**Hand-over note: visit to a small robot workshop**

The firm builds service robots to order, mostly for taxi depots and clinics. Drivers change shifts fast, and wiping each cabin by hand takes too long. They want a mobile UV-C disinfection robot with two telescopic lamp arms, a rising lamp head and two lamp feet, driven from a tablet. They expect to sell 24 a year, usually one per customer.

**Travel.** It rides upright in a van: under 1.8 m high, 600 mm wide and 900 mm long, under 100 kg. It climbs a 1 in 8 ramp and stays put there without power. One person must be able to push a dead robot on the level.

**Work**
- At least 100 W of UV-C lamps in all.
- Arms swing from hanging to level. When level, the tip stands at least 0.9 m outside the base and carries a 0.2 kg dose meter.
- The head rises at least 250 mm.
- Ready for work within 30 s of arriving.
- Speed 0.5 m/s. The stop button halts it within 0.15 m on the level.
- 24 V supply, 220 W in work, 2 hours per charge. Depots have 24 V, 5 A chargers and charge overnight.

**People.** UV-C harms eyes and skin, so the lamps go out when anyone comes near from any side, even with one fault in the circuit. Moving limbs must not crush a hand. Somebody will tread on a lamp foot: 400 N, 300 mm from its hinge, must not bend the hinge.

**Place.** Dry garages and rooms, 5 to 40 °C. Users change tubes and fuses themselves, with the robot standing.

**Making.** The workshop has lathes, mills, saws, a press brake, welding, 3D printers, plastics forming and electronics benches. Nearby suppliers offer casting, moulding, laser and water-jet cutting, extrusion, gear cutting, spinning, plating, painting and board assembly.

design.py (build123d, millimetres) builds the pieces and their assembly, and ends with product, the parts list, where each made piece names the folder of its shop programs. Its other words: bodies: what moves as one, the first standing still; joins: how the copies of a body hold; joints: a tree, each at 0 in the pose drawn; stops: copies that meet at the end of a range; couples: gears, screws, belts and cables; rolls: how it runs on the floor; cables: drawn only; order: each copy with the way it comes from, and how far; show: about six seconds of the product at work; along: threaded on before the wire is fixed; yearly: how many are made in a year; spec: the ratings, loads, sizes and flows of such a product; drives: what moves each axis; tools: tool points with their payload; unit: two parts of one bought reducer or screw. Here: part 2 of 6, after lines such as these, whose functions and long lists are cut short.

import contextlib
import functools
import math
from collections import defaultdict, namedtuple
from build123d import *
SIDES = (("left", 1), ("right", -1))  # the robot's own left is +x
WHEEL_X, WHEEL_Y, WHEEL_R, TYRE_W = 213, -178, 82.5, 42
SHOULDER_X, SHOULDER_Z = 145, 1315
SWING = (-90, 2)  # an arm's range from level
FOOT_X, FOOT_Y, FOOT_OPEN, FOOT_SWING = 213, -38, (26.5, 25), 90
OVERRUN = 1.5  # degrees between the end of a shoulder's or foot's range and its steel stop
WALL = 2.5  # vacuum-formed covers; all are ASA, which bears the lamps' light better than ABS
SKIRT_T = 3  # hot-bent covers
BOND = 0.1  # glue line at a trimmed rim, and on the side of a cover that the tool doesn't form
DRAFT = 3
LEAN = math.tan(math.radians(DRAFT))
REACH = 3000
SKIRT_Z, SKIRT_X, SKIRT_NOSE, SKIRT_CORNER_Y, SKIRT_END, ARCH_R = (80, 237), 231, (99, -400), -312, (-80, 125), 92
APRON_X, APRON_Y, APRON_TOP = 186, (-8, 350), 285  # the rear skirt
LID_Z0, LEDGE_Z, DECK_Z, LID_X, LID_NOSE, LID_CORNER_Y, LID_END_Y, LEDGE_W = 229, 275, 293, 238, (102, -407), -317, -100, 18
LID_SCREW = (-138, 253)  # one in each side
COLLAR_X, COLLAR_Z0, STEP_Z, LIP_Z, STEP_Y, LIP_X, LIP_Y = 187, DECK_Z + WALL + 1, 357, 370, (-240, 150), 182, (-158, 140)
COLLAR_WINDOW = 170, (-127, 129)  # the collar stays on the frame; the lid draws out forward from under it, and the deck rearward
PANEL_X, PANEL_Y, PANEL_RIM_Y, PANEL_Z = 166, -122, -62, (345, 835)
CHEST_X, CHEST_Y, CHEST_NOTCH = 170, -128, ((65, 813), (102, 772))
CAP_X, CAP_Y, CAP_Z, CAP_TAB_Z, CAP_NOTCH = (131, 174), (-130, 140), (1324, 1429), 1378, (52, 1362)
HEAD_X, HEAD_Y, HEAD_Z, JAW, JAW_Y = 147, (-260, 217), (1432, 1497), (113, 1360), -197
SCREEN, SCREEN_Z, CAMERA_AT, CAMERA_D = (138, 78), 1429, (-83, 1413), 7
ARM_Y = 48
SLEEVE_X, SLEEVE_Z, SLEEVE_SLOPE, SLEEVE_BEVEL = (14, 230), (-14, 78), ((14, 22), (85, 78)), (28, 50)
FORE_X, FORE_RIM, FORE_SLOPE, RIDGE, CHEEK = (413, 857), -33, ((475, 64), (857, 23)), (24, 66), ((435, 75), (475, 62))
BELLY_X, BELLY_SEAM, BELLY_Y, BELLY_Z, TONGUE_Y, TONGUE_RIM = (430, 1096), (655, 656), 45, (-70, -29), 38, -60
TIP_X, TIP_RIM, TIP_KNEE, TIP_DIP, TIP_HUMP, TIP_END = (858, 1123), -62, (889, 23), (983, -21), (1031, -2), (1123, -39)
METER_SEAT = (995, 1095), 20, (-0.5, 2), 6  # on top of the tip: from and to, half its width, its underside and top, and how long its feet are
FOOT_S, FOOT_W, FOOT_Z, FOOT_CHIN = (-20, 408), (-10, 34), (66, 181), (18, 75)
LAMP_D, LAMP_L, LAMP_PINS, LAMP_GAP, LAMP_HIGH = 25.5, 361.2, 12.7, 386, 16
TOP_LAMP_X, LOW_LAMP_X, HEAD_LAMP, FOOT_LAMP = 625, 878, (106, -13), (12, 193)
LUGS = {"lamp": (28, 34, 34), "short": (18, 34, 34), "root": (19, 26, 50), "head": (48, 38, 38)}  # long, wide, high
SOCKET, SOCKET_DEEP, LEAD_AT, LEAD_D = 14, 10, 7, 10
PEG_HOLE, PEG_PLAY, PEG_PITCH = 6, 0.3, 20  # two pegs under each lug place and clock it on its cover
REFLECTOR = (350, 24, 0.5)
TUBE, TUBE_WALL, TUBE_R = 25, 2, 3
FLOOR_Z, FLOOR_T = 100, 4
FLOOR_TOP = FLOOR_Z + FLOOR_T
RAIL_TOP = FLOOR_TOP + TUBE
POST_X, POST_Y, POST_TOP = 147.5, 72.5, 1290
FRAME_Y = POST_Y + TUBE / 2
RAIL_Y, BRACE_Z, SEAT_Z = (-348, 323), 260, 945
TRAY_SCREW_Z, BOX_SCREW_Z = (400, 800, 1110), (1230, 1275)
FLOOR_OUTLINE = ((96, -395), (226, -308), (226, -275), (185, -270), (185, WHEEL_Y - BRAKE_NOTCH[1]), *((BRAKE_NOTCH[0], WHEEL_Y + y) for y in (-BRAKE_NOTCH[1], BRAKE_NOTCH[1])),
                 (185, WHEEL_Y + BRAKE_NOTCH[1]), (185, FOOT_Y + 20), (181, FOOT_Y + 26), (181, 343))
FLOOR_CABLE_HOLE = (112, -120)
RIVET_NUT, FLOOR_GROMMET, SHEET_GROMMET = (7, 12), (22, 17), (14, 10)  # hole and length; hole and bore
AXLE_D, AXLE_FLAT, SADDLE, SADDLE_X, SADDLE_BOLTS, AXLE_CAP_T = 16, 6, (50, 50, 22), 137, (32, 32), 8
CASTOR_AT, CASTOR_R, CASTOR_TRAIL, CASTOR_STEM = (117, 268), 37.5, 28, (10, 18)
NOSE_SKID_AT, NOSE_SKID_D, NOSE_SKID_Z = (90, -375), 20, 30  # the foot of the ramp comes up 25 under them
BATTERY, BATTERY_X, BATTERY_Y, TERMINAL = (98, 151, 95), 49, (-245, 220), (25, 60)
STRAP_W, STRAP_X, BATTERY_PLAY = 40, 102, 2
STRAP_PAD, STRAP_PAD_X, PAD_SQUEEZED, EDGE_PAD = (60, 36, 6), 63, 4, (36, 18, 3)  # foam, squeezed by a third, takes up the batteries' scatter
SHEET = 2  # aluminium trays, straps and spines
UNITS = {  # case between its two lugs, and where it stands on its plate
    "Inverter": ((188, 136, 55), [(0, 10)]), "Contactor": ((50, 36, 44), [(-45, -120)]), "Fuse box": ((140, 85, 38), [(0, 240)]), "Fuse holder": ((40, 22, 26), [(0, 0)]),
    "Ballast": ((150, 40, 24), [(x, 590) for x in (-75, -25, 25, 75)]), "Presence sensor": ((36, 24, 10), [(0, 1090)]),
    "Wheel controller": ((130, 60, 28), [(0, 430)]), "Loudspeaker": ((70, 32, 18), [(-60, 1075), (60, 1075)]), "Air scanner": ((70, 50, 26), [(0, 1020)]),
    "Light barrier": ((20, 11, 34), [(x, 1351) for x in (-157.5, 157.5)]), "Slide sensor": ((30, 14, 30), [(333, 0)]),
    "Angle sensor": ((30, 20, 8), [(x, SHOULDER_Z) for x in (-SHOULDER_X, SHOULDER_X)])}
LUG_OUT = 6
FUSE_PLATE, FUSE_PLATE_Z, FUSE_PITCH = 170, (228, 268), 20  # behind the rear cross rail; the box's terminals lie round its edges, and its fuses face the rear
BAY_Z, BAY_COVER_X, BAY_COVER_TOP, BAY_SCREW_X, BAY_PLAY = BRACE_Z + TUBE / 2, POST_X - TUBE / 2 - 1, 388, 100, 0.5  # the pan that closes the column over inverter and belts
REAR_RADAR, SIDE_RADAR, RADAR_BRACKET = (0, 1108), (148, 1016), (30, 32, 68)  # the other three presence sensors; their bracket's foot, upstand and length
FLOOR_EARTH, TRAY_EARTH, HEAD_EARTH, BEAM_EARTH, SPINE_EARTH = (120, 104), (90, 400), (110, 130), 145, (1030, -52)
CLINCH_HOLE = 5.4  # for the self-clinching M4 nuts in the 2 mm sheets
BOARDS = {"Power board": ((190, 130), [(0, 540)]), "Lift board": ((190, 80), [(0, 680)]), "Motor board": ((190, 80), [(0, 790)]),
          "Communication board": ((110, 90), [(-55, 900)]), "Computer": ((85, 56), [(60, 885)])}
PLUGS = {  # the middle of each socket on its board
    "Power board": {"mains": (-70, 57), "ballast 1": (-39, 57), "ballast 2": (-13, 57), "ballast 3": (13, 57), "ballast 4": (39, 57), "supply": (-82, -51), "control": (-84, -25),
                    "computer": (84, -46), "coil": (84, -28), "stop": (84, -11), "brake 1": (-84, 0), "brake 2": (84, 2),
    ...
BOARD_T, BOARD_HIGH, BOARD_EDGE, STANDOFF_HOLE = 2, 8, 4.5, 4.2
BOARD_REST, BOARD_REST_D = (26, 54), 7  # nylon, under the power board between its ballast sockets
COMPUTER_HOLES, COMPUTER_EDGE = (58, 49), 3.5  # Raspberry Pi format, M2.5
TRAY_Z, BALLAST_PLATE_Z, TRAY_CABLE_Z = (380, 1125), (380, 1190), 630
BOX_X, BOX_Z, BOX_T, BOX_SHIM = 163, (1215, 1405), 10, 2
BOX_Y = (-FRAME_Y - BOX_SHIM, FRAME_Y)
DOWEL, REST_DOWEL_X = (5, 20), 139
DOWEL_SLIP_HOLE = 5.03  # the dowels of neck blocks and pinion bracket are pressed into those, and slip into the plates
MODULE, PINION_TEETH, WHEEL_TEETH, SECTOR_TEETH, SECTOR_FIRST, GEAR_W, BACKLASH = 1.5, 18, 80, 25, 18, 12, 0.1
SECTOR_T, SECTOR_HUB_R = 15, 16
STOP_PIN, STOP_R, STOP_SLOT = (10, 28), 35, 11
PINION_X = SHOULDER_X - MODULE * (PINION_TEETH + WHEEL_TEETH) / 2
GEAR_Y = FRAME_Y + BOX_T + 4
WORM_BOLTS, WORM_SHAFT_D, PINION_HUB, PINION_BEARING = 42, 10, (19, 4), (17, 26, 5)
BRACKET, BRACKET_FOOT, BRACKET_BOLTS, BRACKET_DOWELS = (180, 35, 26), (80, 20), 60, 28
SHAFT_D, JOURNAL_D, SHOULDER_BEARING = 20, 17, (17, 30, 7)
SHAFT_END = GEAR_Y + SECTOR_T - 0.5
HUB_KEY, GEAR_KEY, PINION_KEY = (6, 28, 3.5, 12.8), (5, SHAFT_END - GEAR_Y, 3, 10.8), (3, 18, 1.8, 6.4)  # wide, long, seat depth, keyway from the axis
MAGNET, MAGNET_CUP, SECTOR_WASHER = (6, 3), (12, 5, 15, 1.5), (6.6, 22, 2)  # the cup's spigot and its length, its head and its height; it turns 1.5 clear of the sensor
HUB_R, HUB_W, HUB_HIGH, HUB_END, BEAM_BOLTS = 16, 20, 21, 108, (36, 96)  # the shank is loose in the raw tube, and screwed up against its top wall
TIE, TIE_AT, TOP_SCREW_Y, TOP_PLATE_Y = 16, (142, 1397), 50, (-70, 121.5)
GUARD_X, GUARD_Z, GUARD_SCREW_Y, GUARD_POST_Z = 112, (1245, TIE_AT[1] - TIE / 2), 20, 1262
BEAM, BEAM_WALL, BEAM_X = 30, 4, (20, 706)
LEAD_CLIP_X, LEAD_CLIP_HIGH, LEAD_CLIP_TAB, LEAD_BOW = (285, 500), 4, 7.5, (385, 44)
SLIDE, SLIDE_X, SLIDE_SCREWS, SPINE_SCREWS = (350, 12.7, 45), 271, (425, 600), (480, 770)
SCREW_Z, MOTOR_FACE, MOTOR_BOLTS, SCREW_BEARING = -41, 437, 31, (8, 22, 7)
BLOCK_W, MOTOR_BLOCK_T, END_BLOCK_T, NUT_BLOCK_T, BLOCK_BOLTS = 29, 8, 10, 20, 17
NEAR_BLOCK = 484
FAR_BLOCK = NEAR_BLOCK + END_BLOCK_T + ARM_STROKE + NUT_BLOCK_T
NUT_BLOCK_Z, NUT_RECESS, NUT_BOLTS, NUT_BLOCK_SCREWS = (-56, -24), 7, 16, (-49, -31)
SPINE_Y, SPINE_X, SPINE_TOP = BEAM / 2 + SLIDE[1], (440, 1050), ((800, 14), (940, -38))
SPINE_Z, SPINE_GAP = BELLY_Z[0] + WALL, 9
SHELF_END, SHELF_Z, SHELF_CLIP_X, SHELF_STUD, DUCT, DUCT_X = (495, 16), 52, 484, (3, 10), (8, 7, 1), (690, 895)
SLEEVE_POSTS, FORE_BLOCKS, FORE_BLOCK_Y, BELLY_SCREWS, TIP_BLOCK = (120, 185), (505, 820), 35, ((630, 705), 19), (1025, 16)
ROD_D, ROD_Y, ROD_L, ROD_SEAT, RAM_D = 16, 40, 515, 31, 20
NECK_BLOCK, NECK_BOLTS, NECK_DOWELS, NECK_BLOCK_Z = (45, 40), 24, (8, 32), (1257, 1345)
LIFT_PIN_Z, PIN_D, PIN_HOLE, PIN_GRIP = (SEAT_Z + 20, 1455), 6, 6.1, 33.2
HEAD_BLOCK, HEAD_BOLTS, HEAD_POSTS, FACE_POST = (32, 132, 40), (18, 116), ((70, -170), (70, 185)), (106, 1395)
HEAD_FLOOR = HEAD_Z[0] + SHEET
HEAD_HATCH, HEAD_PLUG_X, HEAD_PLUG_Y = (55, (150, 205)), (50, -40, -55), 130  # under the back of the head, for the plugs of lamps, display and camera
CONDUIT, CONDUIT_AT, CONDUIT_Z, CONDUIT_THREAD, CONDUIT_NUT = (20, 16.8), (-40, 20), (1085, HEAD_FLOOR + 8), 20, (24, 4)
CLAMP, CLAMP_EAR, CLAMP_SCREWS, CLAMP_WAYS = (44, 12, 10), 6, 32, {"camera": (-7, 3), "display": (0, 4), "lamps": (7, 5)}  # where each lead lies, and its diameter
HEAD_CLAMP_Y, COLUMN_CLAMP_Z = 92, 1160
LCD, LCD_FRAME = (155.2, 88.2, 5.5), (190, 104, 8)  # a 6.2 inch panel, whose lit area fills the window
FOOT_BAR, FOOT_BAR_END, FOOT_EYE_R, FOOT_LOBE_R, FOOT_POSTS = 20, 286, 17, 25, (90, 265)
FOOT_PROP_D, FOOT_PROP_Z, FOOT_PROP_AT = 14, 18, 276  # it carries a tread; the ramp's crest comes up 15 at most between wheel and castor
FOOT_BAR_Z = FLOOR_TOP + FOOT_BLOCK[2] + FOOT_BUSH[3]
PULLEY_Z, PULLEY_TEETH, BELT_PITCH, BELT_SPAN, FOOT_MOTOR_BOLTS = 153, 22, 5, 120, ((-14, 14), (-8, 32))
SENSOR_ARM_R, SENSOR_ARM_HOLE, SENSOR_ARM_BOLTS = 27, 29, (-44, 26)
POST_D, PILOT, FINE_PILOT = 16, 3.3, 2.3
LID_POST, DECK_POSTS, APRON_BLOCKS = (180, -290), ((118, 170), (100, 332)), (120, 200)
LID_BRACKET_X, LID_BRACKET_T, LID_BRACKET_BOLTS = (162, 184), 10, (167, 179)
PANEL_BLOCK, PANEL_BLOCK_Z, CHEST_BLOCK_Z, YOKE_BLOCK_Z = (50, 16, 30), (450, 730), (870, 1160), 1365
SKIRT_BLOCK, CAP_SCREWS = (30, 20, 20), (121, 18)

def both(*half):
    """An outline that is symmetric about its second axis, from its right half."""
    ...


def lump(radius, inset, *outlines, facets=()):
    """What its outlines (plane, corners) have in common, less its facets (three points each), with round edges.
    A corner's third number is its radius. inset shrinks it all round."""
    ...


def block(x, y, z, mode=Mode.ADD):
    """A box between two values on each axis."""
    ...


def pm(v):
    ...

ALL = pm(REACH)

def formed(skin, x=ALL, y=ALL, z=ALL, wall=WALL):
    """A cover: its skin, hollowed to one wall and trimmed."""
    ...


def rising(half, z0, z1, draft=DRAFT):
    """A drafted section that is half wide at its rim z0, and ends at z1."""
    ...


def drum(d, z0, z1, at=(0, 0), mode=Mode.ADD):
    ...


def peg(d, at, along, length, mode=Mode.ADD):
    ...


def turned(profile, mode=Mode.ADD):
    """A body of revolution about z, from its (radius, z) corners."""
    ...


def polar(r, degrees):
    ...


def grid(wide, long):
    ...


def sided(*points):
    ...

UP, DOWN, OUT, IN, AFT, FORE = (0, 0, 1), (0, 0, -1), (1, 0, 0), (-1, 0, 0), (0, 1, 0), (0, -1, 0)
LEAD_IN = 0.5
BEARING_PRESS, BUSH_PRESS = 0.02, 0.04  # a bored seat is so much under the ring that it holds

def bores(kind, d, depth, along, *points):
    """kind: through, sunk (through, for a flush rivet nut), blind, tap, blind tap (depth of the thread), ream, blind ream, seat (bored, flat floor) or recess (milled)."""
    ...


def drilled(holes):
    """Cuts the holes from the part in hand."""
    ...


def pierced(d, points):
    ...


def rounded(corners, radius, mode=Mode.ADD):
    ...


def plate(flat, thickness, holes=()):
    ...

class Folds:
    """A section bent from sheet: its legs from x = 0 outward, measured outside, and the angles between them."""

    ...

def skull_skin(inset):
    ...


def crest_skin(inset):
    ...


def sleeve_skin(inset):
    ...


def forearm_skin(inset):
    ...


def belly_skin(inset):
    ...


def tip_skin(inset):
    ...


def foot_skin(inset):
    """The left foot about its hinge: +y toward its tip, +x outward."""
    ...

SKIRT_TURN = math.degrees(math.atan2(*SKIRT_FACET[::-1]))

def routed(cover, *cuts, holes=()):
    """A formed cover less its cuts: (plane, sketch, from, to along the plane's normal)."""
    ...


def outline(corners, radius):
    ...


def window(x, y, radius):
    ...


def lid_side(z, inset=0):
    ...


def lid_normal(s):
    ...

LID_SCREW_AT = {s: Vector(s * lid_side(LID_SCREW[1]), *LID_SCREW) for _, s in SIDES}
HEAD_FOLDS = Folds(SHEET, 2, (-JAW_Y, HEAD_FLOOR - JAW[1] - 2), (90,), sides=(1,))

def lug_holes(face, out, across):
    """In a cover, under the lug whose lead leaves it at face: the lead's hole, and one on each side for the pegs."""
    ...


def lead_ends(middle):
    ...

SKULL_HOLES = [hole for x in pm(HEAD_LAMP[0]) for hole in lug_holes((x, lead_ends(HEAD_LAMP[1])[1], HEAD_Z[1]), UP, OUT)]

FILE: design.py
def make_head_top():
    return routed(formed(skull_skin, y=(JAW_Y + BOND / 2, REACH), z=(HEAD_Z[0] - 2, REACH)), holes=SKULL_HOLES)


def make_crest():
    return formed(crest_skin, z=(HEAD_Z[1] + BOND, REACH))


def flat_head_plate():
    """x runs forward from the neck; the flange closes the back of the jaw."""
    half, start = HEAD_X - 2, HEAD_FOLDS.starts[1]
    with BuildSketch() as flat:
        rounded([(x, y) for y, x in both((half, 4 - HEAD_Y[1]), (half, start + 8), (JAW[0] - 3, HEAD_FOLDS.end))], 5)
        pierced(ROD_D + 1, sided((ROD_Y, 0)))
        pierced(RAM_D + 2, [(0, 0)])
        pierced(5.5, grid(*HEAD_BOLTS[::-1]))
        pierced(4.5, [(-y, x) for x, y in sided(*HEAD_POSTS)] + [(start + HEAD_FLOOR - z, x) for x, z in sided(FACE_POST)])
        pierced(CONDUIT[0] + 0.5, [(-CONDUIT_AT[1], -CONDUIT_AT[0])])
        add(window([-y for y in HEAD_HATCH[1]], pm(HEAD_HATCH[0]), 12), mode=Mode.SUBTRACT)
    return flat.sketch


CLAMP_SCREW_AT = sided((CLAMP_SCREWS / 2, 0))
HEAD_NUT_AT = [HEAD_EARTH, *((CONDUIT_AT[0] + x, HEAD_CLAMP_Y) for x, _ in CLAMP_SCREW_AT)]
HEAD_PLATE_HOLES = bores("through", CLINCH_HOLE, SHEET, UP, *((-y, -x, 0) for x, y in HEAD_NUT_AT))


def make_head_plate():
    return routed(HEAD_FOLDS.fold(flat_head_plate()), holes=HEAD_PLATE_HOLES)


def make_display_frame():
    """Bonded behind the face: it holds the panel against the window, and the camera beside it."""
    with BuildPart() as part:
        extrude(window(pm(LCD_FRAME[0] / 2), pm(LCD_FRAME[1] / 2), 6), amount=LCD_FRAME[2])
        block(pm(LCD[0] / 2 + 0.3), pm(LCD[1] / 2 + 0.3), (LCD_FRAME[2] - LCD[2], LCD_FRAME[2]), Mode.SUBTRACT)
        block(pm(LCD[0] / 2 - 8), pm(LCD[1] / 2 - 8), ALL, Mode.SUBTRACT)
        drum(CAMERA_D + 0.5, 0, LCD_FRAME[2], (CAMERA_AT[0], CAMERA_AT[1] - SCREEN_Z), Mode.SUBTRACT)
    return part.part


# ================================================================ arm and foot covers
FOREARM_HOLES = [hole for x in lead_ends(TOP_LAMP_X) for hole in lug_holes((x, 0, RIDGE[1]), UP, AFT)]
BELLY_SCREW_AT = [(x, y) for x in BELLY_SCREWS[0] for y in pm(BELLY_SCREWS[1])]
FORE_BLOCK_AT = [(x, y) for x in FORE_BLOCKS for y in pm(FORE_BLOCK_Y)]
TIP_SCREW_AT = [(TIP_BLOCK[0], y) for y in pm(TIP_BLOCK[1])]
HATCH_SEATS, BELLY_SEATS = ([at for at in BELLY_SCREW_AT + FORE_BLOCK_AT + TIP_SCREW_AT if (at[0] > BELLY_SEAM[0]) == outer] for outer in (False, True))
HATCH_HOLES, BELLY_HOLES = (bores("through", 3.2, WALL, UP, *((*at, BELLY_Z[0]) for at in seats)) for seats in (HATCH_SEATS, BELLY_SEATS))
BELLY_HOLES += [hole for x in lead_ends(LOW_LAMP_X) for hole in lug_holes((x, 0, BELLY_Z[0]), DOWN, AFT)]
FOOT_TOP = FOOT_Z[1] - LEAN * (FOOT_LAMP[0] - FOOT_W[0])


def make_upper_arm_cover():
    return formed(sleeve_skin, x=SLEEVE_X, z=(SLEEVE_Z[0], REACH))


def make_forearm_top():
    return routed(formed(forearm_skin, x=FORE_X, z=(FORE_RIM, REACH)), holes=FOREARM_HOLES)


def make_forearm_hatch():
    return routed(formed(belly_skin, x=(BELLY_X[0], BELLY_SEAM[0]), z=(-REACH, BELLY_Z[1])), holes=HATCH_HOLES)


def make_forearm_bottom():
    with BuildPart() as part:
        add(formed(belly_skin, x=(BELLY_SEAM[1], REACH), z=(-REACH, BELLY_Z[1])))
        block((TIP_X[0], REACH), ALL, (TONGUE_RIM, 0), Mode.SUBTRACT)
        drilled(BELLY_HOLES)
    return part.part


def make_arm_tip():
    return formed(tip_skin, x=(TIP_X[0], REACH), z=(TIP_RIM, REACH))


def foot_holes(side):
    run, rise = polar(1, DRAFT)
    return [hole for y in lead_ends(FOOT_LAMP[1]) for hole in lug_holes((side * FOOT_LAMP[0], y, FOOT_TOP), (side * rise, 0, run), (run, 0, -side * rise))]


def make_left_foot_shell():
    half = FOOT_PROP_D / 2 + 2
    slot = window((FOOT_W[0] - 10, half), [FOOT_PROP_AT + y for y in pm(half)], 4)  # open to the rim, so that the shell goes on past the prop
    return routed(formed(foot_skin, x=(FOOT_W[0] + BOND, REACH), y=(FOOT_S[0], REACH)), (Plane.XY, slot, FOOT_Z[0] - 5, FOOT_Z[0] + 10), holes=foot_holes(1))


def make_right_foot_shell():
    with BuildPart() as part:
        add(make_left_foot_shell())
        mirror(about=Plane.YZ, mode=Mode.REPLACE)
    return part.part


def flat_foot_back():
    """Closes the foot's inner side."""
    start, end = FOOT_LOBE_R + 4, FOOT_S[1] - 1
    with BuildSketch() as flat:
        rounded([(start, FOOT_Z[0]), (end - FOOT_CHIN[0], FOOT_Z[0]), (end, FOOT_Z[0] + FOOT_CHIN[1]), (end, FOOT_Z[1]), (start, FOOT_Z[1])], 5)
        pierced(4.5, [(y, FOOT_BAR_Z + FOOT_BAR / 2) for y in FOOT_POSTS])
    return flat.sketch


def make_foot_back():
    return plate(flat_foot_back(), SKIRT_T)


# ================================================================ lamp lugs, blocks and posts
def lug(kind, slope=0):
    """Its face lies at x = 0 with the lamp on the x axis. slope: how its sole falls away from the lamp."""
    long, wide, high = LUGS[kind]
    sole, top = BOND - LAMP_HIGH, high - LAMP_HIGH
    with BuildPart() as part:
        add(lump(3, 0, (Plane.XZ, [(10, sole - 10), (10, top), (3 - long, top), (-long - 1, sole - 10)]), (Plane.YZ, rising(wide / 2, sole, top, 5 if wide > 30 else 2))))
        with BuildSketch(Plane.XZ):
            toe = sole - slope * (JAW_Y - HEAD_LAMP[1] + LAMP_GAP / 2)
            Polygon((0, toe), (0, top), (-long, top), (-long, toe - slope * long), align=None)
        extrude(amount=wide, both=True, mode=Mode.INTERSECT)
        block((-SOCKET_DEEP - 0.5, 0), pm(SOCKET / 2 + 0.1), pm(SOCKET / 2 + 0.1), Mode.SUBTRACT)
        drum(LEAD_D, sole - 5, 0, (-LEAD_AT, 0), Mode.SUBTRACT)
        for y in pm(PEG_PITCH / 2):
            drum(PEG_HOLE - PEG_PLAY, toe - slope * LEAD_AT - WALL, sole + 1, (-LEAD_AT, y))
    return part.part


def make_lamp_lug():
    return lug("lamp")


def make_short_lug():
    return lug("short")


def make_root_lug():
    return lug("root")


def make_head_lug():
    return lug("head", LEAN)


def flat_reflector():
    return window(pm(REFLECTOR[0] / 2), pm(REFLECTOR[1] / 2), 3)


def make_reflector():
    return plate(flat_reflector(), REFLECTOR[2])


PANEL_SCREW_IN = 40


def make_panel_block():
    with BuildPart() as part:
        with BuildSketch():
            Polygon((0, 0), (-PANEL_BLOCK[0], 0), (-PANEL_BLOCK[0], -PANEL_BLOCK[1]), (-LEAN * PANEL_BLOCK[1], -PANEL_BLOCK[1]), align=None)
        extrude(amount=PANEL_BLOCK[2] / 2, both=True)
        drilled(bores("through", PILOT, PANEL_BLOCK[1], FORE, (-PANEL_SCREW_IN, 0, 0)))
    return part.part


SKIRT_BLOCK_HOLES = bores("through", PILOT, SKIRT_BLOCK[2], UP, (0, 0, 0))


def make_skirt_block():
    return plate(Rectangle(*SKIRT_BLOCK[:2]), SKIRT_BLOCK[2], SKIRT_BLOCK_HOLES)


def make_forearm_block():
    """Bonded inside the forearm's top, and screwed from below."""
    inner, step, top = SPINE_Y + SHEET + 0.8, BELLY_Z[1] + 1, -6
    wall = [ARM_Y - WALL - LEAN * (z - FORE_RIM) for z in (step, top)]
    corners = [(inner, SPINE_Z), (38, SPINE_Z), (40, SPINE_Z + 2), (40, step), (wall[0], step), (wall[1], top), (inner, top)]
    with BuildPart() as part:
        with BuildSketch(Plane.YZ):
            Polygon(*corners, align=None)
        extrude(amount=7, both=True)
        drilled(bores("blind", FINE_PILOT, 13, UP, (0, FORE_BLOCK_Y, SPINE_Z)))
    return part.part


def make_tip_block():
    """Bonded under the tip's hump, and screwed to the spine."""
    with BuildPart() as part:
        block((TIP_BLOCK[0] - 20, TIP_BLOCK[0] + 20), pm(TIP_BLOCK[1] + 5), (SPINE_Z + SHEET, 10))
        add(tip_skin(WALL), mode=Mode.INTERSECT)
        with BuildSketch(Plane.YZ):  # the lamp lead's way
            Polygon(*both((8, SPINE_Z), (8, SPINE_Z + 11), (0, SPINE_Z + 20)), align=None)
        extrude(amount=REACH, mode=Mode.SUBTRACT)
        drilled(bores("blind", FINE_PILOT, 13, UP, *((*at, SPINE_Z + SHEET) for at in TIP_SCREW_AT)))
    return part.part


def make_meter_holder():
    """Bonded on the arm's tip. The dose meter lies on it, and its strap passes under it between the two feet."""
    (a, b), half, (low, top), foot = METER_SEAT
    with BuildPart() as part:
        block((a, b), pm(half), (low, top))
        for x in (a, b - foot):
            block((x, x + foot), pm(half), (TIP_END[1], low))
        add(tip_skin(0), mode=Mode.SUBTRACT)
    return part.part


def make_collar_block():
    """Bonded inside the collar, and screwed down on a tie rail."""
    foot, arm, rail = BRACE_Z + TUBE / 2, (COLLAR_Z0 + 2, COLLAR_Z0 + 18), pm(TUBE / 2)
    wall = [(COLLAR_X - WALL - LEAN * (z - COLLAR_Z0), z) for z in arm]
    web = POST_X + 8, COLLAR_WINDOW[0] - 4
    with BuildPart() as part:
        with BuildSketch(Plane.XZ):
            Polygon((POST_X + rail[0], foot), (web[1], foot), (web[1], arm[0]), *wall, (web[0], arm[1]), (web[0], foot + BOX_T), (POST_X + rail[0], foot + BOX_T), align=None)
        extrude(amount=20, both=True)
        drilled(bores("through", 5.5, BOX_T, UP, (POST_X, 0, foot)))
    return part.part


def make_cap_block():
    """Bonded under the shoulder cover, and screwed down on the top plate."""
    foot, toe, riser = BOX_Z[1] + SHEET, CAP_SCREWS[0] - 8, (CAP_X[0] + 3, BOX_X - 5)
    with BuildPart() as part:
        with BuildSketch(Plane.XZ):
            Polygon((toe, foot), (riser[1], foot), *((x, CAP_Z[1] - WALL - LEAN * (x - CAP_X[0])) for x in riser[::-1]), (riser[0], foot + 6), (toe, foot + 6), align=None)
        extrude(amount=CAP_SCREWS[1] + 12, both=True)
        drilled(bores("through", 4.5, 6, UP, *((CAP_SCREWS[0], y, foot) for y in pm(CAP_SCREWS[1]))))
    return part.part


POSTS = {"lid": DECK_Z - WALL - FLOOR_TOP, "deck": DECK_Z - FLOOR_TOP, "cover": SLEEVE_Z[1] - WALL - BEAM / 2, "short": FOOT_W[1] - WALL - FOOT_BAR / 2}
POST_HOLES = {**dict.fromkeys(POSTS, bores("blind", PILOT, 17, UP, (0, 0, 0))), "deck": bores("blind tap", 5, 12, UP, (0, 0, 0)) + bores("blind tap", 5, 12, DOWN, (0, 0, POSTS["deck"]))}


def post(kind):
    with BuildPart() as part:
        drum(POST_D, 0, POSTS[kind])
        drilled(POST_HOLES[kind])
    return part.part


def make_lid_post():
    return post("lid")


def make_deck_post():
    return post("deck")


def make_cover_post():
    return post("cover")


def make_short_post():
    return post("short")


NOSE_SKID_L, FOOT_PROP_L = FLOOR_Z - NOSE_SKID_Z, FOOT_BAR_Z - FOOT_PROP_Z
NOSE_SKID_HOLES = bores("blind tap", 5, 12, DOWN, (0, 0, NOSE_SKID_L))
FOOT_PROP_HOLES = bores("blind tap", 6, 12, DOWN, (0, 0, FOOT_PROP_L))


def skid(d, long, holes):
    """A post with a round edge toward the floor."""
    with BuildPart() as part:
        drum(d, 0, long)
        fillet(part.edges().filter_by(GeomType.CIRCLE).sort_by(Axis.Z)[0], d / 4)
        drilled(holes)
    return part.part


def make_nose_skid():
    return skid(NOSE_SKID_D, NOSE_SKID_L, NOSE_SKID_HOLES)


def make_foot_prop():
    return skid(FOOT_PROP_D, FOOT_PROP_L, FOOT_PROP_HOLES)


LID_SEAT = LID_SCREW_AT[1] - Vector(lid_normal(1)) * WALL
LID_BRACKET_HOLES = (bores("blind tap", 4, 10, AFT, *((x, FLOOR_TOP, LID_BRACKET_T / 2) for x in LID_BRACKET_BOLTS))
                     + bores("blind tap", 4, 10, (*polar(-1, DRAFT), 0), (LID_SEAT.X, LID_SEAT.Z, LID_BRACKET_T / 2)))


def flat_lid_bracket():
    """It carries the lid's top, and its arm takes the screw in the lid's side."""
    (inner, outer), top, arm = LID_BRACKET_X, DECK_Z - WALL, [LID_SCREW[1] + z for z in pm(8)]
    return outline([(inner, FLOOR_TOP), (outer, FLOOR_TOP), (outer, arm[0]), *((lid_side(z, WALL), z) for z in arm), (outer, arm[1]), (outer, top), (inner, top)], 2)


def make_lid_bracket():
    return plate(flat_lid_bracket(), LID_BRACKET_T, LID_BRACKET_HOLES)


# ================================================================ frame
def tube(length, holes, size=TUBE, wall=TUBE_WALL, corner=TUBE_R):
    with BuildPart() as part:
        with BuildSketch():
            if corner:
                RectangleRounded(size, size, corner)
                RectangleRounded(size - 2 * wall, size - 2 * wall, corner - wall, mode=Mode.SUBTRACT)
            else:
                Rectangle(size, size)
                Rectangle(size - 2 * wall, size - 2 * wall, mode=Mode.SUBTRACT)
        extrude(amount=length)
        drilled(holes)
    return part.part


def wall_holes(kind, d, *heights):
    return bores(kind, d, TUBE_WALL, AFT, *((0, -TUBE / 2, z) for z in heights))

TUBES = {  # length, holes, which also vent the welds
    "upright": (POST_TOP - RAIL_TOP, wall_holes("sunk", RIVET_NUT[0], *(z - RAIL_TOP for z in TRAY_SCREW_Z + BOX_SCREW_Z))),
    "side rail": (RAIL_Y[1] - RAIL_Y[0], wall_holes("sunk", RIVET_NUT[0], *(y - RAIL_Y[0] for y in BATTERY_Y))),
    "cross rail": (2 * POST_X - TUBE, wall_holes("sunk", RIVET_NUT[0], *(POST_X - TUBE / 2 + x for x in pm(BAY_SCREW_X)))),
    "tie rail": (2 * POST_Y - TUBE, wall_holes("sunk", RIVET_NUT[0], POST_Y - TUBE / 2))}


def make_upright():
    return tube(*TUBES["upright"])


def make_side_rail():
    return tube(*TUBES["side rail"])


def make_cross_rail():
    return tube(*TUBES["cross rail"])


def make_tie_rail():
    return tube(*TUBES["tie rail"])


def unit_places(name, turn=0, at=None):
    return [Pos(*spot) * Rot(0, 0, turn) for spot in at or UNITS[name][1]]


def unit_lugs(name, turn=0, at=None):
    return [tuple((place * Pos(x, 0)).position)[:2] for place in unit_places(name, turn, at) for x in pm(UNITS[name][0][0] / 2 + LUG_OUT)]


def skirt_blocks():
    back = SKIRT_T + SKIRT_BLOCK[1] / 2
    return [place for _, s in SIDES for place in (Pos(s * 60, SKIRT_NOSE[1] + back), Pos(s * SKIRT_NOSE[0], SKIRT_NOSE[1]) * Rot(0, 0, s * SKIRT_TURN) * Pos(s * 125, back))]


def apron_blocks():
    return [Pos(x, y) * Rot(0, 0, 90) for x, y in sided(*((APRON_X - SKIRT_T - SKIRT_BLOCK[1] / 2, y) for y in APRON_BLOCKS))]


def spots(places):
    return [tuple(place.position)[:2] for place in places]


LID_BRACKET_BOLT_AT = sided(*((x, LID_SCREW[0]) for x in LID_BRACKET_BOLTS))
FOOT_MOTOR_BOLT_AT = sided(*((FOOT_X - BELT_SPAN + x, FOOT_Y + y) for x in FOOT_MOTOR_BOLTS[0] for y in FOOT_MOTOR_BOLTS[1]))
SENSOR_ARM_BOLT_AT = [(SENSOR_ARM_BOLTS[0], y) for y in pm(SENSOR_ARM_BOLTS[1])]
FLOOR_TAP_AT = unit_lugs("Inverter", 90) + unit_lugs("Contactor") + [FLOOR_EARTH] + sided(*((FOOT_X + x, FOOT_Y + y) for x, y in SENSOR_ARM_BOLT_AT))
FLOOR_HOLES = bores("tap", 4, FLOOR_T, DOWN, *((*at, FLOOR_T) for at in FLOOR_TAP_AT))


def flat_floor_plate():
    with BuildSketch() as flat:
        rounded(both(*FLOOR_OUTLINE), 2)
        pierced(5.5, sided(*DECK_POSTS, NOSE_SKID_AT))
        pierced(CASTOR_STEM[0] + 0.5, sided(CASTOR_AT))
        with Locations(*FOOT_MOTOR_BOLT_AT):
            SlotOverall(8.5, 4.5, mode=Mode.SUBTRACT)
        pierced(4.5, sided(LID_POST) + LID_BRACKET_BOLT_AT + spots(skirt_blocks() + apron_blocks()))
        pierced(FLOOR_GROMMET[0], sided(FLOOR_CABLE_HOLE))
        with Locations(*sided((BATTERY_X - 10, BATTERY_Y[0]), (BATTERY_X - 15, BATTERY_Y[1]))):
            RectangleRounded(50, 110, 10, mode=Mode.SUBTRACT)
        with Locations(UNITS["Inverter"][1][0]):
            RectangleRounded(100, 150, 10, mode=Mode.SUBTRACT)
    return flat.sketch


def make_floor_plate():
    return plate(flat_floor_plate(), FLOOR_T, FLOOR_HOLES)


FUSE_PLATE_HOLES = bores("tap", 4, FLOOR_T, DOWN, *((*at, FLOOR_T) for at in unit_lugs("Fuse box")))


def flat_fuse_plate():
    return window(pm(FUSE_PLATE / 2), FUSE_PLATE_Z, 4)


def make_fuse_plate():
    return plate(flat_fuse_plate(), FLOOR_T, FUSE_PLATE_HOLES)


CHEEK_HOLES = bores("through", PIN_HOLE, FLOOR_T, DOWN, (0, 0, FLOOR_T))


def flat_lift_cheek():
    return window(pm(15), (SEAT_Z - 18 - LIFT_PIN_Z[0], 12), 4)


def make_lift_cheek():
    return plate(flat_lift_cheek(), FLOOR_T, CHEEK_HOLES)


SADDLE_HOLES = bores("blind tap", 6, 13, UP, *((*at, 0) for at in grid(*SADDLE_BOLTS)))
SADDLE_GROOVE = WHEEL_R - (FLOOR_Z - SADDLE[2])


def make_axle_saddle():
    with BuildPart() as part:
        block(pm(SADDLE[0] / 2), pm(SADDLE[1] / 2), (0, SADDLE[2]))
        peg(AXLE_D, (-SADDLE[0], 0, SADDLE_GROOVE), OUT, 2 * SADDLE[0], Mode.SUBTRACT)
        block(ALL, pm(AXLE_D / 2), (0, SADDLE_GROOVE), Mode.SUBTRACT)
        drilled(SADDLE_HOLES)
    return part.part


def flat_axle_cap():
    with BuildSketch() as flat:
        RectangleRounded(*SADDLE[:2], 5)
        pierced(6.6, grid(*SADDLE_BOLTS))
    return flat.sketch


def make_axle_cap():
    return plate(flat_axle_cap(), AXLE_CAP_T)


STRAP_DROP = FLOOR_TOP + BATTERY[2] + PAD_SQUEEZED + SHEET - RAIL_TOP
STRAP_FOLDS = Folds(SHEET, 2, (STRAP_X, STRAP_DROP, POST_X + TUBE / 2 - STRAP_X + SHEET), (90, -90))
STRAP_HOLES = bores("through", CLINCH_HOLE, SHEET, UP, *((*at, 0) for at in unit_lugs("Fuse holder")))


def flat_battery_strap():
    with BuildSketch() as flat:
        RectangleRounded(2 * STRAP_FOLDS.end, STRAP_W, 4)
        pierced(5.5, sided((STRAP_FOLDS.end - TUBE / 2, 0)))
    return flat.sketch


def make_battery_strap():
    return routed(STRAP_FOLDS.fold(flat_battery_strap()), holes=STRAP_HOLES)


def panel_side(half, y):
    """How far out the inside of a front panel's flange lies at y."""
    return half - WALL - LEAN * (PANEL_RIM_Y - y)


PANEL_BLOCK_AT = sided(*((panel_side(PANEL_X, -FRAME_Y - SHEET), -FRAME_Y - SHEET, z) for z in PANEL_BLOCK_Z))
CHEST_BLOCK_AT = sided(*((panel_side(CHEST_X, -FRAME_Y - SHEET), -FRAME_Y - SHEET, z) for z in CHEST_BLOCK_Z))
YOKE_BLOCK_AT = sided((panel_side(CHEST_X, BOX_Y[0] - BOX_T), BOX_Y[0] - BOX_T, YOKE_BLOCK_Z))


def block_screws(blocks):
    return [(x - math.copysign(PANEL_SCREW_IN, x), z) for x, _, z in blocks]


def tray(heights):
    rounded(both(*((POST_X + TUBE / 2, z) for z in heights)), 5)
    pierced(5.5, sided(*((POST_X, z) for z in TRAY_SCREW_Z)))


def flat_ballast_plate():
    with BuildSketch() as flat:
        tray(BALLAST_PLATE_Z)
        pierced(4.5, block_screws(PANEL_BLOCK_AT + CHEST_BLOCK_AT))
        with Locations((0, 460), (0, 760), (0, 870), (0, 1020)):
            RectangleRounded(170, 60, 12, mode=Mode.SUBTRACT)
    return flat.sketch


BALLAST_NUT_AT = unit_lugs("Ballast", 90) + unit_lugs("Presence sensor") + [TRAY_EARTH]
BALLAST_PLATE_HOLES = bores("through", CLINCH_HOLE, SHEET, DOWN, *((*at, SHEET) for at in BALLAST_NUT_AT + [(CONDUIT_AT[0] + x, COLUMN_CLAMP_Z) for x, _ in CLAMP_SCREW_AT]))


def make_ballast_plate():
    return plate(flat_ballast_plate(), SHEET, BALLAST_PLATE_HOLES)


def board_holes(name):
    long, wide = BOARDS[name][0]
    if name == "Computer":
        return [(x + COMPUTER_EDGE + (COMPUTER_HOLES[0] - long) / 2, y) for x, y in grid(*COMPUTER_HOLES)]
    return grid(long - 2 * BOARD_EDGE, wide - 2 * BOARD_EDGE)


def standoffs(*names):
    return [(u + x, v + y) for name in names for u, v in BOARDS[name][1] for x, y in board_holes(name)]


STANDOFF_AT, SMALL_STANDOFF_AT = standoffs(*(name for name in BOARDS if name != "Computer")), standoffs("Computer")
BOARD_REST_AT = [(u + x, v + y) for u, v in BOARDS["Power board"][1] for x, y in sided(BOARD_REST)]
TRAY_UNITS = "Wheel controller", "Loudspeaker", "Air scanner"
RADAR_FOOT_HOLES, RADAR_HIGH = [(10, y) for y in pm(20)], 17  # from the toe of the bracket; the sensor's middle over the tray
RADAR_TOE = SIDE_RADAR[0] - RADAR_BRACKET[0]
RADAR_SCREW_AT = sided(*((RADAR_TOE + x, SIDE_RADAR[1] + y) for x, y in RADAR_FOOT_HOLES))
TRAY_NUT_AT = [at for name in TRAY_UNITS for at in unit_lugs(name)] + unit_lugs("Presence sensor", at=[REAR_RADAR]) + RADAR_SCREW_AT + [TRAY_EARTH]
TRAY_GROMMET_AT = [(x, TRAY_CABLE_Z) for name, (x, _) in PLUGS["Power board"].items() if "ballast" in name]
TRAY_HOLES = [hole for d, points in ((STANDOFF_HOLE, STANDOFF_AT + SMALL_STANDOFF_AT + BOARD_REST_AT), (CLINCH_HOLE, TRAY_NUT_AT))
              for hole in bores("through", d, SHEET, DOWN, *((*at, SHEET) for at in points))]


def flat_board_tray():
    with BuildSketch() as flat:
        tray(TRAY_Z)
        pierced(10, [at for at in block_screws(PANEL_BLOCK_AT + CHEST_BLOCK_AT) if at[1] < TRAY_Z[1]])  # for the driver
        pierced(SHEET_GROMMET[0], TRAY_GROMMET_AT)
    return flat.sketch


def make_board_tray():
    return plate(flat_board_tray(), SHEET, TRAY_HOLES)


RADAR_FOLDS = Folds(SHEET, 2, RADAR_BRACKET[:2], (90,), sides=(1,))
RADAR_BRACKET_HOLES = bores("through", CLINCH_HOLE, SHEET, IN, *((RADAR_BRACKET[0], y, RADAR_HIGH) for _, y in unit_lugs("Presence sensor", 90, [(0, 0)])))


def flat_sensor_bracket():
    """Holds a presence sensor that looks sideways through the back panel's flange."""
    with BuildSketch() as flat:
        add(window((0, RADAR_FOLDS.end), pm(RADAR_BRACKET[2] / 2), 3))
        pierced(4.5, RADAR_FOOT_HOLES)
    return flat.sketch


def make_sensor_bracket():
    return routed(RADAR_FOLDS.fold(flat_sensor_bracket()), holes=RADAR_BRACKET_HOLES)


# ================================================================ shoulders
WORM_BOLT_AT = sided(*((PINION_X + x, SHOULDER_Z + z) for x, z in grid(WORM_BOLTS, WORM_BOLTS)))
BOX_BOLT_AT = sided(*((POST_X, z) for z in BOX_SCREW_Z))
NECK_BOLT_AT = sided(*((NECK_BOLTS / 2, z + NECK_BLOCK[1] / 2) for z in NECK_BLOCK_Z))
NECK_DOWEL_AT = [(0, z + up) for z in NECK_BLOCK_Z for up in NECK_DOWELS]
REST_DOWEL_AT = sided((REST_DOWEL_X, POST_TOP + DOWEL[0] / 2))
BOX_CLAMP_AT = sided((136, 1252), (PINION_X, 1343))
SECTOR_ENDS = [(SECTOR_FIRST + k - 0.5) * 360 / WHEEL_TEETH for k in (0, SECTOR_TEETH)]
STOP_ANGLE = sum(SECTOR_ENDS) / 2  # of the stop pin, from the arm round under the shoulder


def box_holes(kind, d, points, depth=BOX_T):
    return bores(kind, d, depth, UP, *((*at, 0) for at in points))


BOX_HOLES = (box_holes("seat", SHOULDER_BEARING[1] - BEARING_PRESS, sided((SHOULDER_X, SHOULDER_Z)), SHOULDER_BEARING[2]) + box_holes("ream", DOWEL[0], REST_DOWEL_AT)
             + box_holes("recess", SHOULDER_BEARING[1] - 4, sided((SHOULDER_X, SHOULDER_Z)), BOX_T + 0.3) + box_holes("through", 5.5, BOX_BOLT_AT + NECK_BOLT_AT + sided(TIE_AT))
             + box_holes("ream", DOWEL_SLIP_HOLE, NECK_DOWEL_AT) + box_holes("tap", 3, unit_lugs("Light barrier", 90)))
REAR_PLATE_HOLES = (BOX_HOLES + box_holes("ream", 20, sided((PINION_X, SHOULDER_Z))) + box_holes("through", 5.5, WORM_BOLT_AT)
                    + box_holes("ream", DOWEL_SLIP_HOLE, sided((BRACKET_DOWELS / 2, SHOULDER_Z))) + box_holes("tap", 5, sided((BRACKET_BOLTS / 2, SHOULDER_Z))))
FRONT_PLATE_HOLES = BOX_HOLES + box_holes("through", 4.5, block_screws(YOKE_BLOCK_AT)) + box_holes("tap", 3, unit_lugs("Angle sensor", 90))


def flat_front_shoulder_plate():
    low, top, dip = *BOX_Z, YOKE_BLOCK_Z - 7
    with BuildSketch() as flat:
        rounded(both((BOX_X, low), (BOX_X, top), (110, top), (110, dip), (35, dip), (35, NECK_BLOCK_Z[1] + NECK_BLOCK[1])), 6)
        pierced(SHOULDER_BEARING[1] / 2, sided((SHOULDER_X, SHOULDER_Z)))
        pierced(8, BOX_CLAMP_AT)  # they hold it on the mill
        with Locations(*sided((72, 1258))):
            RectangleRounded(80, 42, 10, mode=Mode.SUBTRACT)
    return flat.sketch


def flat_shoulder_plate():
    """The rear one: the ends of its two curved slots are the shoulders' stops."""
    beyond = OVERRUN - math.degrees((STOP_SLOT - STOP_PIN[0]) / 2 / STOP_R)
    with BuildSketch() as slot:
        with BuildLine() as path:
            CenterArc((SHOULDER_X, SHOULDER_Z), STOP_R, SWING[0] - beyond - STOP_ANGLE, SWING[1] - SWING[0] + 2 * beyond)
        SlotArc(path.wire(), STOP_SLOT)
        mirror(about=Plane.YZ)
    with BuildSketch() as flat:
        add(flat_front_shoulder_plate())
        add(slot.sketch, mode=Mode.SUBTRACT)
        pierced(10, block_screws(YOKE_BLOCK_AT))  # for the yoke's screws and their driver
    return flat.sketch


def make_shoulder_plate():
    """z = 0 is its inner face."""
    return plate(flat_shoulder_plate(), BOX_T, REAR_PLATE_HOLES)


def make_front_shoulder_plate():
    return plate(flat_front_shoulder_plate(), BOX_T, FRONT_PLATE_HOLES)


TOP_SCREW_AT = grid(2 * TIE_AT[0], 2 * TOP_SCREW_Y)
CAP_SCREW_AT = [(CAP_SCREWS[0], y) for y in pm(CAP_SCREWS[1])]
TIE_HOLES = (bores("blind tap", 5, 12, AFT, (0, BOX_Y[0], 0)) + bores("blind tap", 5, 12, FORE, (0, BOX_Y[1], 0))
             + bores("blind tap", 4, 8, DOWN, *((0, y, TIE / 2) for y in pm(TOP_SCREW_Y))) + bores("blind tap", 4, 9, UP, *((0, y, -TIE / 2) for y in pm(GUARD_SCREW_Y))))
TOP_PLATE_HOLES = bores("through", CLINCH_HOLE, SHEET, DOWN, *((*at, SHEET) for at in CAP_SCREW_AT))


def make_shoulder_tie():
    with BuildPart() as part:
        block(pm(TIE / 2), BOX_Y, pm(TIE / 2))
        drilled(TIE_HOLES)
    return part.part


def flat_top_plate():
    """Closes the column over the gears and the boards."""
    with BuildSketch() as flat:
        add(window(pm(BOX_X), TOP_PLATE_Y, 9))
        pierced(4.5, TOP_SCREW_AT)
        pierced(RAM_D + 3, [(0, 0)])
        pierced(ROD_D + 3, [(0, y) for y in pm(ROD_Y)])
        pierced(CONDUIT[0] + 4, [CONDUIT_AT])
    return flat.sketch


def make_top_plate():
    return plate(flat_top_plate(), SHEET, TOP_PLATE_HOLES)


SHAFT_START = BOX_Y[0] - SHOULDER_BEARING[2]
SHAFT_R, JOURNAL_R, SEAT_R = SHAFT_D / 2 - 0.01, JOURNAL_D / 2 - 0.01, JOURNAL_D / 2 + 0.005  # the rear bearing is pressed on and locates; the front one floats
FLOAT_Y, SEAT_END = BOX_Y[0] + 0.5, FRAME_Y + SHOULDER_BEARING[2]
SHAFT_PROFILE = [(JOURNAL_R - LEAD_IN, SHAFT_START), (JOURNAL_R, SHAFT_START + LEAD_IN), (JOURNAL_R, FLOAT_Y), (SHAFT_R - 0.3, FLOAT_Y), (SHAFT_R, FLOAT_Y + 0.3),
                 (SHAFT_R, FRAME_Y - 0.3), (SHAFT_R - 0.3, FRAME_Y), (SEAT_R, FRAME_Y), (SEAT_R, SEAT_END), (JOURNAL_R, SEAT_END + 1),
                 (JOURNAL_R, SHAFT_END - LEAD_IN), (JOURNAL_R - LEAD_IN, SHAFT_END)]
SHAFT_HOLES = bores("blind tap", 6, 12, DOWN, (0, 0, SHAFT_END)) + bores("blind ream", MAGNET_CUP[0], MAGNET_CUP[1] + 2, UP, (0, 0, SHAFT_START))
GEAR_KEY_AT = GEAR_Y + GEAR_KEY[1] / 2
KEY_SEATS = ((HUB_KEY[0], pm(HUB_KEY[1] / 2), SHAFT_D / 2 - HUB_KEY[2]), (GEAR_KEY[0], (GEAR_Y - GEAR_KEY[0] / 2, SHAFT_END + 6), JOURNAL_D / 2 - GEAR_KEY[2]))  # wide, from and to, floor


def solid_of(profile):
    return [(0, profile[0][1]), *profile, (0, profile[-1][1])]


def make_shoulder_shaft():
    with BuildPart() as part:
        turned(solid_of(SHAFT_PROFILE))
        for wide, (a, b), floor in KEY_SEATS:
            with BuildSketch(Plane.YZ.offset(floor)), Locations((0, (a + b) / 2)):
                SlotOverall(b - a, wide, rotation=90)
            extrude(amount=SHAFT_D, mode=Mode.SUBTRACT)
        drilled(SHAFT_HOLES)
    return part.part


CUP_R = MAGNET_CUP[0] / 2 + 0.015
CUP_PROFILE = [(CUP_R - LEAD_IN, -MAGNET_CUP[1]), (CUP_R, LEAD_IN - MAGNET_CUP[1]), (CUP_R, 0), (MAGNET_CUP[2] / 2, 0), (MAGNET_CUP[2] / 2, MAGNET_CUP[3])]
CUP_HOLES = bores("blind", MAGNET[0] + 0.05, MAGNET[1], DOWN, (0, 0, MAGNET_CUP[3]))


def make_magnet_cup():
    """Pressed into the end of a shoulder's or foot's shaft: it centres the magnet, and keeps it off the steel."""
    with BuildPart() as part:
        turned(solid_of(CUP_PROFILE))
        drilled(CUP_HOLES)
    return part.part


SPACER = (JOURNAL_D + 0.2, 21, GEAR_Y - FRAME_Y - SHOULDER_BEARING[2])


def ring(bore, outside, long, chamfer_by=0.3):
    with BuildPart() as part:
        drum(outside, 0, long)
        drum(bore, 0, long, mode=Mode.SUBTRACT)
        if chamfer_by:
            chamfer(part.edges().filter_by(GeomType.CIRCLE).group_by(SortBy.RADIUS)[-1], chamfer_by)
    return part.part


def make_sector_spacer():
    return ring(*SPACER)


def keyway(key, long):
    block((0, key[3]), pm(key[0] / 2), (0, long), Mode.SUBTRACT)


def tooth_gaps(teeth, which):
    """Cuts involute gaps (20 degrees); tooth 0 lies on +x and gap k follows tooth k."""
    pitch, pressure = MODULE * teeth / 2, math.radians(20)
    base, root, tip = pitch * math.cos(pressure), pitch - 1.25 * MODULE, pitch + 1.3 * MODULE

    def half_gap(r):
        roll = math.acos(min(base / r, 1))
        return math.degrees((math.pi * MODULE / 2 + BACKLASH) / (2 * pitch) - (math.tan(pressure) - pressure) + math.tan(roll) - roll)

    start = max(base, root + 0.4)
    radii = [start + (tip - start) * (k / 5) ** 1.5 for k in range(6)]
    with BuildSketch() as gap:
        with BuildLine():
            flanks = [Spline(*(polar(r, way * half_gap(r)) for r in radii)) for way in (1, -1)]
            Line(flanks[0] @ 1, flanks[1] @ 1)
            Polyline(flanks[0] @ 0, polar(root, 0.75 * half_gap(start)), polar(root, -0.75 * half_gap(start)), flanks[1] @ 0)
        make_face()
    add([Rot(0, 0, (k + 0.5) * 360 / teeth) * gap.face() for k in which], mode=Mode.SUBTRACT)


PINION_R, SECTOR_R = (MODULE * (teeth + 2) / 2 for teeth in (PINION_TEETH, WHEEL_TEETH))
PINION_STEP = GEAR_W + PINION_HUB[1]
PINION_L = PINION_STEP + PINION_BEARING[2]
PINION_PROFILE = [(PINION_HUB[0] / 2, GEAR_W), (PINION_HUB[0] / 2, PINION_STEP), (PINION_BEARING[0] / 2 + 0.005, PINION_STEP),
                  (PINION_BEARING[0] / 2 + 0.005, PINION_L - LEAD_IN), (PINION_BEARING[0] / 2 - LEAD_IN, PINION_L)]
SECTOR_HOLES = bores("ream", JOURNAL_D, SECTOR_T, DOWN, (0, 0, SECTOR_T)) + bores("ream", STOP_PIN[0] - BEARING_PRESS, SECTOR_T, DOWN, (*polar(STOP_R, STOP_ANGLE), SECTOR_T))


def make_pinion():
    with BuildPart() as part:
        with BuildSketch():
            Circle(PINION_R)
            tooth_gaps(PINION_TEETH, range(PINION_TEETH))
        extrude(amount=GEAR_W)
        turned(solid_of(PINION_PROFILE))
        drilled(bores("ream", WORM_SHAFT_D, PINION_L, DOWN, (0, 0, PINION_L)))
        keyway(PINION_KEY, PINION_L)
    return part.part


def across(pitch, z):
    return [(x, 0, z) for x in pm(pitch / 2)]


BRACKET_HOLES = (bores("through", 22, BRACKET[2] - BRACKET_FOOT[1], UP, *across(2 * PINION_X, BRACKET_FOOT[1]))
                 + bores("seat", PINION_BEARING[1] - BEARING_PRESS, PINION_BEARING[2], UP, *across(2 * PINION_X, BRACKET_FOOT[1]))
                 + bores("blind ream", DOWEL[0], DOWEL[1] / 2 + 2, UP, *across(BRACKET_DOWELS, 0)) + bores("through", 5.5, BRACKET[2], UP, *across(BRACKET_BOLTS, 0))
                 + bores("recess", 12, BRACKET[2] - BOX_T, DOWN, *across(BRACKET_BOLTS, BRACKET[2])))


def make_pinion_bracket():
    """It stands on the rear plate, and carries the outer bearing of each pinion."""
    with BuildPart() as part:
        block(pm(BRACKET_FOOT[0] / 2), pm(BRACKET[1] / 2), (0, BRACKET_FOOT[1]))
        block(pm(BRACKET[0] / 2), pm(BRACKET[1] / 2), (BRACKET_FOOT[1], BRACKET[2]))
        drilled(BRACKET_HOLES)
    return part.part


def flat_sector():
    (first, last), middle = SECTOR_ENDS, STOP_ANGLE
    with BuildSketch() as flat:
        with BuildLine():
            ThreePointArc(polar(SECTOR_R, first), polar(SECTOR_R, middle), polar(SECTOR_R, last))
            Polyline(polar(SECTOR_R, last), polar(SECTOR_R - 10, last), polar(SECTOR_HUB_R, last + 70))
            ThreePointArc(polar(SECTOR_HUB_R, last + 70), polar(SECTOR_HUB_R, middle + 180), polar(SECTOR_HUB_R, first - 70))
            Polyline(polar(SECTOR_HUB_R, first - 70), polar(SECTOR_R - 10, first), polar(SECTOR_R, first))
        make_face()
        pierced(14, [polar(STOP_R + 3, middle + turn) for turn in pm(32)])
    return flat.sketch


def make_sector():
    with BuildPart() as part:
        with BuildSketch():
            add(flat_sector())
            tooth_gaps(WHEEL_TEETH, range(SECTOR_FIRST - 1, SECTOR_FIRST + SECTOR_TEETH))
        extrude(amount=SECTOR_T)
        drilled(SECTOR_HOLES)
        keyway(GEAR_KEY, SECTOR_T)
    return part.part


SHANK = (BEAM_WALL - BEAM / 2, BEAM_WALL - BEAM / 2 + HUB_HIGH)  # its top and bottom; y looks down
HUB_HOLES = (bores("ream", SHAFT_D, HUB_W, DOWN, (0, 0, HUB_W)) + bores("blind tap", 6, 14, AFT, *((x, SHANK[0], HUB_W / 2) for x in BEAM_BOLTS))
             + bores("tap", 6, HUB_R - 7, OUT, (-HUB_R, 0, HUB_W / 2)))


def flat_arm_hub():
    (top, bottom), neck = SHANK, BEAM_X[0] - 3
    with BuildSketch() as flat:
        Polygon((0, -HUB_R), (neck - 6, -HUB_R), (neck, top), (HUB_END - 1, top), (HUB_END, top + 1), (HUB_END, bottom - 1), (HUB_END - 1, bottom),
                (neck, bottom), (neck - 6, HUB_R), (0, HUB_R), align=None)
        fillet([v for v in flat.vertices() if abs(v.X - neck) < 0.1], 6)
        Circle(HUB_R)
    return flat.sketch


def make_arm_hub():
    with BuildPart() as part:
        add(plate(flat_arm_hub(), HUB_W, HUB_HOLES))
        keyway(HUB_KEY, HUB_W)
    return part.part


# ================================================================ arms
BLOCK_X = (MOTOR_FACE + MOTOR_BLOCK_T / 2, NEAR_BLOCK + END_BLOCK_T / 2, FAR_BLOCK + END_BLOCK_T / 2)
BLOCK_BOLT_AT = [(x, y) for x in BLOCK_X for y in pm(BLOCK_BOLTS / 2)]
BEAM_HOLES = (bores("through", 6.6, BEAM_WALL, DOWN, *((x, 0, BEAM / 2) for x in BEAM_BOLTS))
              + bores("tap", 4, BEAM_WALL, DOWN, (BEAM_EARTH, 0, BEAM / 2)) + bores("tap", 3, BEAM_WALL, DOWN, *((x, -LEAD_CLIP_TAB, BEAM / 2) for x in LEAD_CLIP_X))
              + bores("through", 4.5, BEAM, DOWN, *((*at, BEAM / 2) for at in BLOCK_BOLT_AT))
              + bores("through", 4.5, BEAM_WALL, DOWN, *((x, 0, BEAM / 2) for x in SLEEVE_POSTS)) + bores("through", 10, BEAM_WALL, UP, *((x, 0, -BEAM / 2) for x in SLEEVE_POSTS))
              + [hole for way in (1, -1) for hole in bores("tap", 4, BEAM_WALL, (0, way, 0), *((x, -way * BEAM / 2, 0) for x in SLIDE_SCREWS))]
              + bores("tap", 3, BEAM_WALL, UP, *((*at, -BEAM / 2) for at in unit_lugs("Slide sensor"))))


def make_beam():
    with BuildPart() as part:
        with BuildSketch(Plane.YZ.offset(BEAM_X[0])):
            Rectangle(BEAM, BEAM)
            Rectangle(BEAM - 2 * BEAM_WALL, BEAM - 2 * BEAM_WALL, mode=Mode.SUBTRACT)
        extrude(amount=BEAM_X[1] - BEAM_X[0])
        drilled(BEAM_HOLES)
    return part.part


# The three blocks under the beam: z along the lead screw, y toward the beam.
BLOCK_TOP = -BEAM / 2 - SCREW_Z


def hanger_holes(thick):
    return bores("blind tap", 4, 11.5, FORE, *((x, BLOCK_TOP, thick / 2) for x in pm(BLOCK_BOLTS / 2)))


MOTOR_BLOCK_HOLES = (bores("ream", 12, MOTOR_BLOCK_T, DOWN, (0, 0, MOTOR_BLOCK_T)) + hanger_holes(MOTOR_BLOCK_T)
                     + bores("through", 3.4, MOTOR_BLOCK_T, DOWN, *((0, y, MOTOR_BLOCK_T) for y in pm(MOTOR_BOLTS / 2))))
END_BLOCK_HOLES = bores("through", 18, END_BLOCK_T, DOWN, (0, 0, END_BLOCK_T)) + bores("seat", SCREW_BEARING[1] - BEARING_PRESS, SCREW_BEARING[2], DOWN, (0, 0, END_BLOCK_T)) + hanger_holes(END_BLOCK_T)

NUT_BLOCK_HOLES = (bores("through", 10.3, NUT_BLOCK_T, DOWN, (0, 0, NUT_BLOCK_T)) + bores("recess", 23, NUT_RECESS, DOWN, (0, 0, NUT_BLOCK_T))
                   + bores("blind tap", 3, 7.5, DOWN, *((x, 0, NUT_BLOCK_T - NUT_RECESS) for x in pm(NUT_BOLTS / 2)))
                   + [hole for way in (1, -1) for hole in bores("blind tap", 4, 9.5, (way, 0, 0), *((-way * SPINE_Y, z - SCREW_Z, NUT_BLOCK_T / 2) for z in NUT_BLOCK_SCREWS))])


def flat_motor_block():
    return window(pm(BLOCK_W / 2), (-20, BLOCK_TOP), 1.5)


def flat_bearing_block():
    return window(pm(BLOCK_W / 2), (-BLOCK_W / 2, BLOCK_TOP), 1.5)


def flat_nut_block():
    return window(pm(SPINE_Y), [z - SCREW_Z for z in NUT_BLOCK_Z], 1.5)


def make_motor_block():
    return plate(flat_motor_block(), MOTOR_BLOCK_T, MOTOR_BLOCK_HOLES)


def make_bearing_block():
    return plate(flat_bearing_block(), END_BLOCK_T, END_BLOCK_HOLES)


def make_nut_block():
    return plate(flat_nut_block(), NUT_BLOCK_T, NUT_BLOCK_HOLES)


SPINE_FOLDS = {-1: Folds(SHEET, 2, (SPINE_Y + SHEET, SPINE_TOP[0][1] - SPINE_Z), (90,), sides=(-1,)),
               1: Folds(SHEET, 2, (SPINE_Y + SHEET, SHELF_Z - SPINE_Z, SPINE_Y + SHEET + SHELF_END[1]), (90, 90), sides=(1,))}
SPINE_SCREW_AT = [(x, 0) for x in SPINE_SCREWS]
NUT_SCREW_AT = [(FAR_BLOCK - NUT_BLOCK_T / 2, z) for z in NUT_BLOCK_SCREWS]


def flat_spine(side):
    """One of the two angles that carry a forearm; y runs along the arm. The right one folds over the beam as a shelf for the lamp lead's clip."""
    folds = SPINE_FOLDS[side]

    def up(x, z):
        return side * (folds.starts[1] + z - SPINE_Z), x

    root = [(folds.end, SPINE_X[0]), (folds.end, SHELF_END[0]), up(SHELF_END[0], SPINE_TOP[0][1])] if side > 0 else [up(SPINE_X[0], SPINE_TOP[0][1])]
    with BuildSketch() as flat:
        corners = [*root, *(up(*at) for at in SPINE_TOP), up(SPINE_X[1], SPINE_TOP[1][1]), *((side * SPINE_GAP, x) for x in SPINE_X[::-1])]
        rounded(corners[::side], 4)
        pierced(4.5, [up(*at) for at in SPINE_SCREW_AT + NUT_SCREW_AT])
        pierced(FINE_PILOT, [(side * BELLY_SCREWS[1], x) for x in BELLY_SCREWS[0]])
        pierced(3.2, [(side * TIP_BLOCK[1], TIP_BLOCK[0])])
        with Locations(up(575, -28)):
            RectangleRounded(34, 130, 10, mode=Mode.SUBTRACT)
    return flat.sketch


SPINE_HOLES = (bores("through", CLINCH_HOLE, SHEET, IN, (SPINE_Y + SHEET, SPINE_EARTH[0], SPINE_EARTH[1] - SPINE_Z))
               + bores("through", SHELF_STUD[0], SHEET, DOWN, (LEAD_CLIP_TAB, SHELF_CLIP_X, SHELF_Z - SPINE_Z)))
